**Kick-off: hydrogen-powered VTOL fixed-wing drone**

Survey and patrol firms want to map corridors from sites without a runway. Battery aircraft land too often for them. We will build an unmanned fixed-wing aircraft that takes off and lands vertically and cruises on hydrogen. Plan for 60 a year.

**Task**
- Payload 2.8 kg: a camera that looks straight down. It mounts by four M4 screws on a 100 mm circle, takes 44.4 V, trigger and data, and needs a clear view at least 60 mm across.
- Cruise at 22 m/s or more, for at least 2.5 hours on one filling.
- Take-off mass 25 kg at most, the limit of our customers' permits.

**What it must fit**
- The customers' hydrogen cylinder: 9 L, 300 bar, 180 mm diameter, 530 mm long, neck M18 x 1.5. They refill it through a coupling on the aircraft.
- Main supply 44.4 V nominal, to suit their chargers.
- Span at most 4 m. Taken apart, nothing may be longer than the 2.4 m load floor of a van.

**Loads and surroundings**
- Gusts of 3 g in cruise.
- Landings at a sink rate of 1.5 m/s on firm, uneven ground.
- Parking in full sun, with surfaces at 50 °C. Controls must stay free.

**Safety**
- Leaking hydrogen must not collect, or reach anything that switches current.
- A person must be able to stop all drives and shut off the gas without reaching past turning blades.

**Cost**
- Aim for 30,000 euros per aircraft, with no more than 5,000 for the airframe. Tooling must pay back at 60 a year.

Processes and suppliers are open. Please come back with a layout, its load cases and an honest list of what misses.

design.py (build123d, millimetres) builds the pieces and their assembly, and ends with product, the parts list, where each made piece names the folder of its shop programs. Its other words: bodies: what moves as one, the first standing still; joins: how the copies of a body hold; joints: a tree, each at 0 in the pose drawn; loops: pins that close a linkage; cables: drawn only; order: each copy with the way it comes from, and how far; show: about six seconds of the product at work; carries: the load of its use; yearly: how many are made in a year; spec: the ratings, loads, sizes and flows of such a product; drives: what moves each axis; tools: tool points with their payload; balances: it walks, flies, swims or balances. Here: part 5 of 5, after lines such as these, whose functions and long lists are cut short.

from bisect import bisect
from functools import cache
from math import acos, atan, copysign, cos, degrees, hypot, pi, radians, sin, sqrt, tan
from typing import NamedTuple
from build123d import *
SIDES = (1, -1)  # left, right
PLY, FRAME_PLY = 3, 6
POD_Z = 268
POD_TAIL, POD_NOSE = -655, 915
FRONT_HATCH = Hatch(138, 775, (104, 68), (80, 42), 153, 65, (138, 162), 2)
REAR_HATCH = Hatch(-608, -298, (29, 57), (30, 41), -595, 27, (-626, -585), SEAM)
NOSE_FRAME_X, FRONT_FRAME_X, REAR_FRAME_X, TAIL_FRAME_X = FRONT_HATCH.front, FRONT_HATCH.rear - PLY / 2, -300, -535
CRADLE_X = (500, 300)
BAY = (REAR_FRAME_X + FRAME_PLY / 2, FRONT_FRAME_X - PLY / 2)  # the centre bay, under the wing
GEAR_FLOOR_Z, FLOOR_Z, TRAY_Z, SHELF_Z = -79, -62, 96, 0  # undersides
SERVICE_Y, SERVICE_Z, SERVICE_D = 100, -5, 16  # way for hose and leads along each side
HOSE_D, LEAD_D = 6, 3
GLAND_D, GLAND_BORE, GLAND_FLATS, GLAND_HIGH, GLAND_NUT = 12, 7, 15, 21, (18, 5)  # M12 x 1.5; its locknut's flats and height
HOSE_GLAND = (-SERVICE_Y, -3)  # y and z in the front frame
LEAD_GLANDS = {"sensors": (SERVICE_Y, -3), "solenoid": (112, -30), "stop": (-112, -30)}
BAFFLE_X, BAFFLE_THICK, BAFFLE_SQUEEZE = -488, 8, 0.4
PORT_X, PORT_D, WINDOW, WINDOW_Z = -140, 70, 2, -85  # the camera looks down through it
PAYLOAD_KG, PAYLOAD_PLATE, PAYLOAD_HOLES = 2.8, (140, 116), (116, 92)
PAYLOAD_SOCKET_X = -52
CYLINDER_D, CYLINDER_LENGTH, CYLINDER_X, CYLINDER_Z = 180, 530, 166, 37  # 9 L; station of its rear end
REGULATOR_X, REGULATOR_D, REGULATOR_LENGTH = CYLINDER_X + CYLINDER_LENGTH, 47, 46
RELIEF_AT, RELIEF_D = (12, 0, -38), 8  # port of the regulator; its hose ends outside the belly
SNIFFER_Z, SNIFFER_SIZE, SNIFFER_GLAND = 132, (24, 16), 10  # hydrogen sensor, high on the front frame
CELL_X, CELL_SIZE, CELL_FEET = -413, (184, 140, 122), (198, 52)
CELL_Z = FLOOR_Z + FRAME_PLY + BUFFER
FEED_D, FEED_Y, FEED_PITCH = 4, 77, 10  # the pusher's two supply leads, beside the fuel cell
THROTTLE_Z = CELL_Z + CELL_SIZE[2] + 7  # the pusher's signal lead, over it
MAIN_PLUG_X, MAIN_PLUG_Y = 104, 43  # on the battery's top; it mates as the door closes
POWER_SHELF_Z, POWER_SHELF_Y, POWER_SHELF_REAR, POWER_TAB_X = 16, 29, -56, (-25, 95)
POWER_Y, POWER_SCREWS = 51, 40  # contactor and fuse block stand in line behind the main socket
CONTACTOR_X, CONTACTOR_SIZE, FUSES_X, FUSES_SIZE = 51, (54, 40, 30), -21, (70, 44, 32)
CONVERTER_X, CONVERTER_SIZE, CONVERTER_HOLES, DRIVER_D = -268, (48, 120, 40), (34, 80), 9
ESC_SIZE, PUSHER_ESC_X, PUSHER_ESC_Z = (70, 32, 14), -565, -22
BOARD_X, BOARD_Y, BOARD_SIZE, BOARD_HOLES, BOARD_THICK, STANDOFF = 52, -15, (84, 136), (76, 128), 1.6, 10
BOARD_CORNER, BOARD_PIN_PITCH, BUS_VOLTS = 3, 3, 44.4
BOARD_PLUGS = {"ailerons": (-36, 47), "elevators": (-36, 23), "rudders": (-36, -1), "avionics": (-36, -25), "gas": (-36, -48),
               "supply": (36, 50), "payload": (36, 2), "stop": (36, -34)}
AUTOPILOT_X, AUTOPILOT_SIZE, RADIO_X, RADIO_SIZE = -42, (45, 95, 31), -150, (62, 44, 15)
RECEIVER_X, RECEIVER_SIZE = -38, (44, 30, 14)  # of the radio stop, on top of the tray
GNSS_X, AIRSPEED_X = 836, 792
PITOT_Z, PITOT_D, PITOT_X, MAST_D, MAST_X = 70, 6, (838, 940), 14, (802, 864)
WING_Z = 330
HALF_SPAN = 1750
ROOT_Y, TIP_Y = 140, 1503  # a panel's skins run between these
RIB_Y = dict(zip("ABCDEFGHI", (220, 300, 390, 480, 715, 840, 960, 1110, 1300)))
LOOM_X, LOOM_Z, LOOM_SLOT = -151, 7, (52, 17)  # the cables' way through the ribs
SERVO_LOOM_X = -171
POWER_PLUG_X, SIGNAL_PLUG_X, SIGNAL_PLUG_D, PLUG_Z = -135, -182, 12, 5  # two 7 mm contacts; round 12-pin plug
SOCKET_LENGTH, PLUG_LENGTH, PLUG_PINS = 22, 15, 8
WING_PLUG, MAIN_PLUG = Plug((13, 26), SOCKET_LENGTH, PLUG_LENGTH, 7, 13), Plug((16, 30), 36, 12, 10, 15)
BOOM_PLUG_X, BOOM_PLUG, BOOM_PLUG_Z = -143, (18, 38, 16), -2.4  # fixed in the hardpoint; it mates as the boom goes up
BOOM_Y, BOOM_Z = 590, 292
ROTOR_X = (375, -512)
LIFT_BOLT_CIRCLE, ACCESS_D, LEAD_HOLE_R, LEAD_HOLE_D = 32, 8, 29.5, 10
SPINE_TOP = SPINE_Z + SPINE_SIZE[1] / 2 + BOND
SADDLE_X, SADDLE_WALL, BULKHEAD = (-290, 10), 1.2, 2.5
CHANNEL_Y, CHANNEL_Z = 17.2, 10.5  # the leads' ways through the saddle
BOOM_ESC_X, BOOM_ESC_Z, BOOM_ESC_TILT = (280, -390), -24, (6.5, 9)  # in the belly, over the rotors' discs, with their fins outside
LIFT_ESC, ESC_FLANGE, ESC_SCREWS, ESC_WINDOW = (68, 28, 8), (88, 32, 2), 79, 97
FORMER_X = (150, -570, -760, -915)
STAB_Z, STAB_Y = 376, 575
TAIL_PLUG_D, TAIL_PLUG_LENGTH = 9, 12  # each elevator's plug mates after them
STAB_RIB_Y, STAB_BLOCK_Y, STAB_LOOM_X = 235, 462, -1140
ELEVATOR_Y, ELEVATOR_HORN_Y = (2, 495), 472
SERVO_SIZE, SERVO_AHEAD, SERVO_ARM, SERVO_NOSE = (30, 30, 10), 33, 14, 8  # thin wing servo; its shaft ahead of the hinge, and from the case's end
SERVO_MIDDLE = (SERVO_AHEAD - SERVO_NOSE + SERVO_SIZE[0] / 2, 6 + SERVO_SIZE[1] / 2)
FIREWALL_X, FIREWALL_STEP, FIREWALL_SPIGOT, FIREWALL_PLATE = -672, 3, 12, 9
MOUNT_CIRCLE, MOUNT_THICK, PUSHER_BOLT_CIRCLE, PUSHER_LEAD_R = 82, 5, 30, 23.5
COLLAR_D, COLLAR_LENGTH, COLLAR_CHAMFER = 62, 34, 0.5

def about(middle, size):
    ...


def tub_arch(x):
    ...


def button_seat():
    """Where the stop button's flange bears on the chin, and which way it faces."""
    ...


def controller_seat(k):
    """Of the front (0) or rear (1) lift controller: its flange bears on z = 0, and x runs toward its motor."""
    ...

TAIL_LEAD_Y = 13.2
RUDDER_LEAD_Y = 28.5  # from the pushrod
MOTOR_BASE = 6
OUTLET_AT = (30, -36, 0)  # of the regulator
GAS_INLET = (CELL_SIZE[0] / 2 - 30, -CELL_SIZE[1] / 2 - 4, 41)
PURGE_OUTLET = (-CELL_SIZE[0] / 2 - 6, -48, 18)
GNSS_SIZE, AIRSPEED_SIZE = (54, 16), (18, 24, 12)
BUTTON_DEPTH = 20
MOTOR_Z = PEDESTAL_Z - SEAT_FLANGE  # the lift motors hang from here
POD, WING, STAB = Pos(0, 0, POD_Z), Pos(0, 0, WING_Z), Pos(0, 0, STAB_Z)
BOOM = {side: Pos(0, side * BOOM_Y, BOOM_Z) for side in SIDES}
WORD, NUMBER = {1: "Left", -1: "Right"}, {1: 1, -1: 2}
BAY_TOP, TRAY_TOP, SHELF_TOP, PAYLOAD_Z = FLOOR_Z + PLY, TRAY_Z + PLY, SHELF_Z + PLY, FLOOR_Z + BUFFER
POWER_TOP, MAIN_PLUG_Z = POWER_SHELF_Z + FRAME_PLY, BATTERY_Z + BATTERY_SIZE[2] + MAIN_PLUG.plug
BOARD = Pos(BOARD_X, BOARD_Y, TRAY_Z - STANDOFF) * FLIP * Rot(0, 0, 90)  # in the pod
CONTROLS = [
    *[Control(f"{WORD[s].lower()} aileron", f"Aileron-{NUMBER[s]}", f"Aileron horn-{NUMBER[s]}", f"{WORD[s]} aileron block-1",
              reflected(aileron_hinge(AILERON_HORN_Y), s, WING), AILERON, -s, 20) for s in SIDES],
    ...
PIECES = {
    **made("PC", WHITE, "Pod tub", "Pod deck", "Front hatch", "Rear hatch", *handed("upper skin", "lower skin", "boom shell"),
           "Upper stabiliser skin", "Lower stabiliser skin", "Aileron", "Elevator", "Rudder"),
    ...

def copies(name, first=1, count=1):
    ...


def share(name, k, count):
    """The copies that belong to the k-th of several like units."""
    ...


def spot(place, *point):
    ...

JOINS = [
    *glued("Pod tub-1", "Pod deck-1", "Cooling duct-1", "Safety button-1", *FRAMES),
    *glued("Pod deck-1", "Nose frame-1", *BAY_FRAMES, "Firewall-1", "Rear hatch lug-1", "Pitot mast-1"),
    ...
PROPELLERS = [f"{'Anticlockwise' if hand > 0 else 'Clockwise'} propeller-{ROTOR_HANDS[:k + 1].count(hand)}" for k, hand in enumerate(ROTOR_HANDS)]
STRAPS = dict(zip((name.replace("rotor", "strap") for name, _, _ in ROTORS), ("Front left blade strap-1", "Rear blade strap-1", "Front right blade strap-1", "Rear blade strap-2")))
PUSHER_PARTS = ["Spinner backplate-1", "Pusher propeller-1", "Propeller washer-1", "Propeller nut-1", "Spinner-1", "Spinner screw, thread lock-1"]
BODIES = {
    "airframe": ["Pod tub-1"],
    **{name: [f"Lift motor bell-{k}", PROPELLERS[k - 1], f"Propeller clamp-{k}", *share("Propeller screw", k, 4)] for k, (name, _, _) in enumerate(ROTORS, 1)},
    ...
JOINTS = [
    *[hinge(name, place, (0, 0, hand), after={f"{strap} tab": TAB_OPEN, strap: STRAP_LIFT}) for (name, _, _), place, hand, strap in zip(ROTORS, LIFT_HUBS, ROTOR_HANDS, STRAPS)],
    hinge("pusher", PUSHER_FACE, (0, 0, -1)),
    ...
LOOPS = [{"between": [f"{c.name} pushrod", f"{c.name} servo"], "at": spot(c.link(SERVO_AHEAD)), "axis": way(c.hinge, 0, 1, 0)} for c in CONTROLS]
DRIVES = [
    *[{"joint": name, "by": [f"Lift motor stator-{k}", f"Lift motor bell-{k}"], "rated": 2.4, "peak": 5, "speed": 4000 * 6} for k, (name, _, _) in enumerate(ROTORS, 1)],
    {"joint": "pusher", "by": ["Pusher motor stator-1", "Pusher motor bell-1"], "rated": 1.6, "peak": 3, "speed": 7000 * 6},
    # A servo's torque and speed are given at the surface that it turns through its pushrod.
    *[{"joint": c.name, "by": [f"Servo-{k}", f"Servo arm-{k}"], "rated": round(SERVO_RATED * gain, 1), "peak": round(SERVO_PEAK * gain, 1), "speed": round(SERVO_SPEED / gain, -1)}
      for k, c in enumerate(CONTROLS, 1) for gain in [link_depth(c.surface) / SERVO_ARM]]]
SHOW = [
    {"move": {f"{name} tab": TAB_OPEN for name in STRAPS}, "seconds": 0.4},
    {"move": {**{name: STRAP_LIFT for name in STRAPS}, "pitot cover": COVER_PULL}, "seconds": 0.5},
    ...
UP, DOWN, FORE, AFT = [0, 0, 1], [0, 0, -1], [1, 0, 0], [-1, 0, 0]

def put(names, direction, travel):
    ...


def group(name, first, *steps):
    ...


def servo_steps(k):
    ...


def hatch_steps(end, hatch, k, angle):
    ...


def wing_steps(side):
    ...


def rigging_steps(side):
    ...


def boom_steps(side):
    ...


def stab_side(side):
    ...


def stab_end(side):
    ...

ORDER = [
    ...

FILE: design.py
    put("@fuel cell", UP, 220), put(copies("Mount nut", 5, 4), UP, 220), put("@door", DOWN, 60), put("@battery", DOWN, 130), put(copies("Door screw", 1, 8), DOWN, 40),
    group("gas", "Hydrogen cylinder-1", put("Gas regulator-1", FORE, 40)),
    put("@gas", UP, 260), {"put": copies("Cylinder strap", 1, 2), "in_place": "tied"},
    *hatch_steps("Front", FRONT_HATCH, 1, 8), *hatch_steps("Rear", REAR_HATCH, 2, 16),
    put("Main joiner-1", [0, 1, 0], 800), put("Rear joiner-1", [0, 1, 0], 480),
    *[step for side in SIDES for step in boom_steps(side) + wing_steps(side)],
    group("stabiliser", "Stabiliser centre rib-1", put("Stabiliser spar-1", [0, 1, 0], 600), *stab_side(1), *stab_side(-1),
          put("Elevator hinge rod-1", [0, 1, 0], 1080), *stab_end(1), *stab_end(-1),
          put("Stabiliser tape-1", FORE, 20), put("Lower stabiliser skin-1", DOWN, 50), put("Upper stabiliser skin-1", UP, 30), put(copies("Tail horn", 1, 2), DOWN, 20), *servo_steps(3), *servo_steps(4)),
    *rigging_steps(1), put("@stabiliser", [0, -1, 0], 40), *rigging_steps(-1), *[put(share("Stabiliser bolt", NUMBER[side], 2), [0, side, 0], 40) for side in SIDES],
    put(PROPELLERS, DOWN, 30), put(copies("Propeller clamp", 1, 4), DOWN, 20), put(copies("Propeller screw", 1, 16), DOWN, 30),
    *[put(copy, AFT, 70) for copy in PUSHER_PARTS],
    *[{"put": [strap, f"Strap tab-{k}"], "in_place": "tied"} for k, strap in enumerate(STRAPS.values(), 1)], put("Pitot cover-1", FORE, 40)]


# ================================================================ Cables and hoses

RED, BLACK, GREY, BLUE = "red rubber", "black rubber", "grey plastic", "blue plastic"
PHASES = [(2.2 * cos(a), 2.2 * sin(a)) for a in (0, 2 * pi / 3, 4 * pi / 3)]  # three leads in one bundle


def cable(d, finish, points, *places):
    """Straight runs through the points, with each corner rounded to a little over three diameters."""
    points = [Vector(spot(place, *point)) for place, run in zip(places, points if len(places) > 1 else [points]) for point in run]
    ways = [(b - a).normalized() for a, b in zip(points, points[1:])]
    marks = [(points[0], ways[0])]
    for corner, before, after in zip(points[1:], ways, ways[1:]):
        cut = max(3.3 * d * tan(radians(before.get_angle(after)) / 2), d)
        marks += [(corner - before * cut, before), (corner + after * cut, after)]
    marks.append((points[-1], ways[-1]))
    return {"d": d, "finish": finish, "through": [["airframe", [round(v, 2) for v in at], [round(v, 3) for v in to]] for at, to in marks]}


def servo_lead(points, *places):
    """Plus, minus and signal side by side."""
    return [cable(1.2, colour, points, *[Pos(shift, shift, shift) * place for place in places]) for colour, shift in ((RED, 0), (BLACK, -0.85), ("white plastic", 0.85))]


def from_plug(name, z, along=0, row=0):
    """From a plug of the power board, or from its inner (1) or outer (-1) row of pins, straight down to z."""
    x, y, top = spot(BOARD * Pos(*BOARD_PLUGS[name]), -row * copysign(BOARD_PIN_PITCH / 2, BOARD_PLUGS[name][0]), 0, BOARD_THICK)
    return [(x + along, y, top), (x + along, y, z)]


ROOT_PLUG_Z, CELL_FRONT, CONVERTER_TOP, ESC_FRONT = WING_Z - POD_Z + PLUG_Z, CELL_X + CELL_SIZE[0] / 2, BAY_TOP + CONVERTER_SIZE[2], PUSHER_ESC_X + ESC_SIZE[0] / 2


def power_cables():
    (fuses_rear, fuses_front), (contactor_rear, contactor_front), runs = about(FUSES_X, FUSES_SIZE[0]), about(CONTACTOR_X, CONTACTOR_SIZE[0]), []
    for colour, up in ((RED, 1), (BLACK, -1)):
        runs += [(8, colour, [(x, MAIN_PLUG_Y, 37 + 6 * up) for x in ends]) for ends in ((MAIN_PLUG_X - MAIN_PLUG.size[1] / 2, contactor_front), (contactor_rear, fuses_front))]
        for side in SIDES:
            x, z, pin = -36 - 7 * up, 39 + 4 * up, POWER_PLUG_X + up * WING_PLUG.pitch / 2
            runs.append((6.5, colour, [(x, POWER_Y + side * FUSES_SIZE[1] / 2, z), (x, side * 96, z), (pin, side * 96, 11 + 5 * up), (pin, side * 96, ROOT_PLUG_Z),
                                       (pin, side * (ROOT_Y - WING_PLUG.socket), ROOT_PLUG_Z)]))
        x, z, level, end = CONVERTER_X + 12 * up, 36 - 4 * up, SERVICE_Z - 3 * up, PUSHER_ESC_Z - up * FEED_PITCH / 2
        runs += [
            (FEED_D, colour, [(4 * up, POWER_Y + FUSES_SIZE[1] / 2, 39), (4 * up, 110, 39), (-90, 110, level), (-280, 96, level), (-330, 96, level),
                         (BAFFLE_X + 30, FEED_Y, end), (ESC_FRONT + 14, FEED_Y, end), (ESC_FRONT + 14, 9 * up, end), (ESC_FRONT, 9 * up, end)]),
            (2, colour, [*from_plug("supply", 43 - 3 * up, row=up), (2, POWER_Y - FUSES_SIZE[1] / 2, 43 - 3 * up)]),
            (4, colour, [(fuses_rear, 66, z), (-215, 66, z), (x, 50, z), (x, 50, CONVERTER_TOP)]),
            (4, colour, [(CELL_FRONT, -50, 12 + 6 * up), (x, -50, 12 + 6 * up), (x, -50, CONVERTER_TOP)])]
    start, stator = ESC_FRONT - ESC_SIZE[0], FIREWALL_X - MOUNT_THICK - COLLAR_LENGTH - MOTOR_BASE - 1
    runs += [(3.5, BLACK, [(start, 3 * y, PUSHER_ESC_Z - z), (start - 15, 3 * y, PUSHER_ESC_Z - z), (POD_TAIL, y, -PUSHER_LEAD_R - z), (stator, y, -PUSHER_LEAD_R - z)]) for z, y in PHASES]
    runs.append((2.5, GREY, [(start, 12, PUSHER_ESC_Z + 2), (start - 15, 12, PUSHER_ESC_Z + 2), (POD_TAIL, PUSHER_LEAD_R, 2), (stator, PUSHER_LEAD_R, 2)]))  # angle sensor
    return [cable(d, colour, points, POD) for d, colour, points in runs]


def live_link():
    """From the contactor's inlet, past its switch, to the fuse block's live feed."""
    inlet, feed, y, z = CONTACTOR_X + CONTACTOR_SIZE[0] / 2 - 6, FUSES_X + FUSES_SIZE[0] / 2 - 6, POWER_SHELF_Y - 18, POWER_TOP + 7
    return cable(5, RED, [(inlet, POWER_Y - CONTACTOR_SIZE[1] / 2, z), (inlet, y, z), (feed, y, z), (feed, POWER_Y - FUSES_SIZE[1] / 2, z)], POD)


def signal_cables():
    (rear, front), level, under = about(AUTOPILOT_X, AUTOPILOT_SIZE[0]), TRAY_Z - 5, TRAY_Z - AUTOPILOT_SIZE[2] / 2  # the autopilot's plugs
    gas_x, socket_top, payload_top, (button, facing) = REGULATOR_X + OUTLET_AT[0], MAIN_PLUG_Z + MAIN_PLUG.socket, FLOOR_Z + SOCKET_LENGTH, button_seat()

    def forward(name, z):
        """Through its gland and both cradles."""
        y, height = LEAD_GLANDS[name]
        return [(FRONT_FRAME_X - 22, y, height), (FRONT_FRAME_X + GLAND_HIGH + 8, y, height), *[(x, copysign(SERVICE_Y, y), z) for x in (CRADLE_X[1] - 30, CRADLE_X[0] + 70)]]

    looms = [[(rear, side * 40, level), (SIGNAL_PLUG_X, side * 40, level), (SIGNAL_PLUG_X, side * 62, ROOT_PLUG_Z), (SIGNAL_PLUG_X, side * (ROOT_Y - SOCKET_LENGTH), ROOT_PLUG_Z)] for side in SIDES]
    leads = [
        *[[*from_plug(name, 68 - 3.5 * k), (-26, 25 + 5 * k, 68 - 3.5 * k), (-26, 25 + 5 * k, under)] for k, name in enumerate(("ailerons", "elevators", "rudders", "avionics"))],
        [*from_plug("payload", 20), (PAYLOAD_SOCKET_X, -3, 20), (PAYLOAD_SOCKET_X, -3, payload_top)],
        [(PAYLOAD_SOCKET_X, 3, TRAY_Z - AUTOPILOT_SIZE[2]), (PAYLOAD_SOCKET_X, 3, payload_top)],  # trigger and data
        [*from_plug("stop", 62), (86, -112, 62), *forward("stop", -10), (690, -80, -8), (750, -20, -20), (790, 0, -14), button - facing * (BUTTON_DEPTH + 16), button - facing * BUTTON_DEPTH],
        [*from_plug("stop", 64, 4), (112, -20, 64), (112, MAIN_PLUG_Y, 64), (112, MAIN_PLUG_Y, socket_top)],  # the link in the battery's plug
        [*from_plug("stop", 40, -4), (60, 10, 40), (60, POWER_Y - CONTACTOR_SIZE[1] / 2, 40)],
        [*from_plug("stop", 56, -8), (40, -62, 56), (-40, -62, 56), (-77, -52, 56), (-77, -52, TRAY_TOP + 7), (-77, 0, TRAY_TOP + 7),
         (RECEIVER_X - RECEIVER_SIZE[0] / 2, 0, TRAY_TOP + 7)],  # the radio stop's contact and supply
        [*from_plug("gas", 66), (100, 52, 66), (100, 52, SNIFFER_Z), (110, 0, SNIFFER_Z), (BAY[1] - PLY, 0, SNIFFER_Z)],
        [*from_plug("gas", 60, 4), (104, 112, 60), *forward("solenoid", -9), (690, 80, 30), (gas_x, 45, 70), (gas_x, 11, 70)],
        [*from_plug("gas", 49, -4), (96, -68, 49), (-250, -68, 49), (-280, -52, 49), (CELL_FRONT, -52, 49)],  # start supply, and the cylinder's pressure
        [(CELL_FRONT, -44, 28), (CONVERTER_X, -44, 28), (CONVERTER_X, -44, CONVERTER_TOP)],  # enable and current limit
        [(-36, 44, under), (-36, 44, 66), (0, 62, 66), (34, 62, 66), (34, SERVICE_Y, 66), *forward("sensors", -2), (690, 80, 12), (750, 44, 24),
         (AIRSPEED_X, 42, 27), (AIRSPEED_X, 30, 9), (AIRSPEED_X, AIRSPEED_SIZE[1] / 2, 9)],
        [(AIRSPEED_X, -AIRSPEED_SIZE[1] / 2, 9), (AIRSPEED_X, -42, 9), (GNSS_X, -42, 9), (GNSS_X, -GNSS_SIZE[0] / 2, 9)],
        [(rear, 0, level), (RADIO_X + RADIO_SIZE[0] / 2, 0, level)],
        [(94, MAIN_PLUG_Y, socket_top), (94, MAIN_PLUG_Y, 88), (20, 34, 88), (front, 34, 88)],  # cell voltages and thermistor
        [(CONTACTOR_X, POWER_Y, POWER_TOP + CONTACTOR_SIZE[2]), (CONTACTOR_X, POWER_Y, 88), (0, 41, 88), (front, 41, 88)],  # current and voltage
        [(rear, -30, level), (-278, -30, level), (-278, -30, 56), (CELL_FRONT, -30, 56)],
        [(rear, 30, level), (-262, 30, level), (-285, 36, 80), (-330, 36, 80), (BAFFLE_X + 30, 0, THROTTLE_Z), (ESC_FRONT + 14, 0, THROTTLE_Z),
         (ESC_FRONT + 12, 0, 30), (ESC_FRONT + 12, 0, PUSHER_ESC_Z), (ESC_FRONT, 0, PUSHER_ESC_Z)]]
    return [cable(d, GREY, points, POD) for d, runs in ((5, looms), (LEAD_D, leads)) for points in runs]


def hoses():
    """Hydrogen, 6 x 4, with no joint in the centre bay; relief, overboard; purge gas and water, which leave by the air outlet; total and static pressure."""
    gas_x, (inlet, purge) = REGULATOR_X + OUTLET_AT[0], ((CELL_X + x, y, CELL_Z + z) for x, y, z in (GAS_INLET, PURGE_OUTLET))
    relief_x = REGULATOR_X + RELIEF_AT[0]
    runs = [
        (HOSE_D, BLUE, [(gas_x, OUTLET_AT[1], CYLINDER_Z), (gas_x, -70, CYLINDER_Z), (600, *HOSE_GLAND), (100, *HOSE_GLAND), (-280, -96, -3), (inlet[0], -96, inlet[2]), inlet]),
        (RELIEF_D, "stainless steel", [(relief_x, 0, CYLINDER_Z + RELIEF_AT[2]), (relief_x, 0, -tub_arch(relief_x)[2] - 5)]),
        (4, BLUE, [purge, (TAIL_FRAME_X - 15, *purge[1:]), (TAIL_FRAME_X - 28, -24, -68)]),
        *[(2.8, "clear", [(PITOT_X[0], 1.45 * side, PITOT_Z), (AIRSPEED_X, 1.45 * side, PITOT_Z), (AIRSPEED_X, 4 * side, SHELF_TOP + AIRSPEED_SIZE[2])]) for side in SIDES]]
    return [cable(d, colour, points, POD) for d, colour, points in runs]


def wing_cables(side):
    start, end, middle = ROOT_Y + PLUG_LENGTH, BOOM_Y - BOOM_PLUG[1] / 2, BOOM_PLUG_Z + BOOM_PLUG[2] / 2
    leads = [(6.5, RED, POWER_PLUG_X + WING_PLUG.pitch / 2, 4, -3), (6.5, BLACK, POWER_PLUG_X - WING_PLUG.pitch / 2, -4, -3), (5, GREY, SIGNAL_PLUG_X, 0, 4)]
    cables = [cable(d, colour, [(root, side * start, PLUG_Z), (root, side * 175, PLUG_Z), (max(root, -164), side * 210, PLUG_Z),
                                *[(BOOM_PLUG_X + x, side * y, middle + z) for y in (end - 40, end)]], WING) for d, colour, root, x, z in leads]
    through_ribs = [(SIGNAL_PLUG_X - 4, side * start, PLUG_Z), (SIGNAL_PLUG_X - 4, side * 180, PLUG_Z), *[(SERVO_LOOM_X, side * y, LOOM_Z) for y in (210, RIB_Y["E"] + 8)]]
    to_servo = [(SERVO_MIDDLE[0] + 4, -side * y, -7) for y in (62, SERVO_MIDDLE[1] + SERVO_SIZE[1] / 2)]
    return [*cables, *servo_lead([through_ribs, to_servo], WING, CONTROLS[NUMBER[side] - 1].hinge)]

def boom_cables(side):
    cables, level = [], STAB_Z - BOOM_Z

    def from_socket(along, y, z, end):
        """Down from the boom's socket and through the saddle, forward (1) or aft (-1)."""
        return [(BOOM_PLUG_X + along * end, y, SPINE_TOP), (BOOM_PLUG_X + along * end, y, z), (SADDLE_X[end > 0] + 10 * end, y, z)]

    for k, (end, rotor_x) in enumerate(zip(SIDES, ROTOR_X)):
        seat, half, hole = BOOM[side] * controller_seat(k), LIFT_ESC[0] / 2, rotor_x - end * LEAD_HOLE_R
        for d, colour, along, hand, z, pad in ((4, RED, 0, 1, 6, 11.5), (4, BLACK, 0, -1, 6, 11.5), (2.5, GREY, 4, 1, 11, 7.2)):
            former_way = [(x, hand * TAIL_LEAD_Y, z - 8) for x in about(FORMER_X[0], 30)] if end > 0 else []
            beside = [(-half - 26, end * hand * 12, 7)] if colour is GREY else []
            cables.append(cable(d, colour, [from_socket(along, hand * CHANNEL_Y, z, end) + former_way, [*beside, *[(-x, end * hand * pad, 5.5) for x in (half + 12, half)]]], BOOM[side], seat))
        cables += [cable(3.5, BLACK, [[(half, end * pad, 5.5), (half + 12, end * pad, 5.5)], [(hole + x, y, -26 - 8 * k), (hole + x, y, MOTOR_Z - MOTOR_BASE - 1)]], seat, BOOM[side])
                   for (x, y), pad in zip(PHASES, (11.5, 7.5, -7.5))]

    def to_fin(along, z):
        def at(x, y):
            return [(s, -y, z - 12) for s in about(x, -24)]

        return [*from_socket(along, -CHANNEL_Y, z, -1), *at(BOOM_ESC_X[1] - 20, CHANNEL_Y), *at(ROTOR_X[1], CHANNEL_Y + 1), *at(FORMER_X[1], TAIL_LEAD_Y), *at(FORMER_X[3], TAIL_LEAD_Y)]

    to_rudder = [(x, -RUDDER_LEAD_Y * side, -2) for x in (92, SERVO_MIDDLE[0] + SERVO_SIZE[0] / 2)]
    to_socket = [(-1048, 4 * side, 0), (STAB_LOOM_X, 4 * side, level - 34), *[(STAB_LOOM_X, y * side, level) for y in (4, STAB_Y + TAIL_PLUG_LENGTH - BOOM_Y)]]
    to_elevator = [(STAB_LOOM_X, side * y, -1) for y in (STAB_Y - TAIL_PLUG_LENGTH, ELEVATOR_HORN_Y + SERVO_MIDDLE[1] + SERVO_SIZE[1] / 2)]
    up_the_fin = [(x, -2 * side, z) for x, z in ((-1044, 4), (-1076, 50), (-1084, 104))]
    return [*cables, *servo_lead([to_fin(7, 14) + up_the_fin, to_rudder], BOOM[side], CONTROLS[NUMBER[side] + 3].hinge),
            *servo_lead(to_fin(4, 10.5) + to_socket, BOOM[side]), *servo_lead(to_elevator, STAB)]


# Rails
#   44.4 V, live: battery (300 A, 250 A fuse) > main plug, 6 AWG > contactor's inlet > 10 AWG link > the fuse block's live feed.
#     The fuel cell (28 to 46 V, 1200 W) charges it through the converter and a 40 A fuse; the cell sets the converter's current limit. A 10 A fuse feeds the power board.
#   44.4 V, drives, 85 A in hover, 300 A peak: contactor > fuse block > 100 A fuse and 8 AWG to each wing (120 A peak, 150 A plugs); 50 A fuse and 12 AWG to the pusher (60 A peak).
#   44.4 V, 3 A: power board > payload socket, with trigger and data from the autopilot.
#   7.4 V, 3 x 5 A: power board > autopilot's servo outlets > signal plugs; one rail each for the pairs of aileron, elevator and rudder servos (2 A peak each).
#   5 V, 2 A: power board > autopilot > radio, airspeed sensor, GNSS receiver; power board > stop receiver.
#   12 V, 4 A: power board > contact of the hydrogen sensor > shut-off solenoid, and the start input of the fuel cell, which runs and enables the converter only while it is fed.
# Drivers and inputs
#   Lift motors: a controller each in the boom's belly, a 12 AWG pair from the boom's socket, three phases to the motor.
#   Pusher: controller in the tail frame, three phases through mount and collar. All five brake electrically; by the angle sensor in its motor, the pusher's controller parks the blades level.
#   Servos, with their potentiometers: autopilot outputs, by the root, boom and tail plugs.
#   Autopilot inputs: the stop loop's state from the board; current, cell voltages, fuel cell state, GNSS and airspeed on CAN.
#   Stop: one loop runs from the board through the safety button, the stop receiver's contact and a link in the battery's plug, and feeds the contactor and the 12 V rail.
#     The button, the radio stop, or taking the battery out, cuts the drives, stops the fuel cell and shuts the gas. A leak shuts the gas alone, and the aircraft lands on its battery.
#     The loop has a 4 A fuse; the 12 V converter's own 2 A fuse opens before it, so a fault there leaves the drives running.
CABLES = [*power_cables(), *signal_cables(), *hoses(), *[each for side in SIDES for each in wing_cables(side) + boom_cables(side)], live_link()]

product = {
    "name": "Hydrogen VTOL fixed-wing drone",
    "yearly": 60,
    "pieces": PIECES,
    "bodies": BODIES,
    "joins": JOINS,
    "joints": JOINTS,
    "loops": LOOPS,
    "drives": DRIVES,
    "tools": [{"on": "Payload plate-1", "at": spot(POD, PORT_X, 0, PAYLOAD_Z + PLY), "payload_kg": PAYLOAD_KG}],
    "carries": [{"on": ["Payload plate-1"], "newtons": round(PAYLOAD_KG * 9.81)}],
    "balances": True,
    "cables": CABLES,
    "order": ORDER,
    "show": SHOW,
    "spec": {"size": [None, 2 * HALF_SPAN, None], "grams": 22200, "volts": BUS_VOLTS},
}
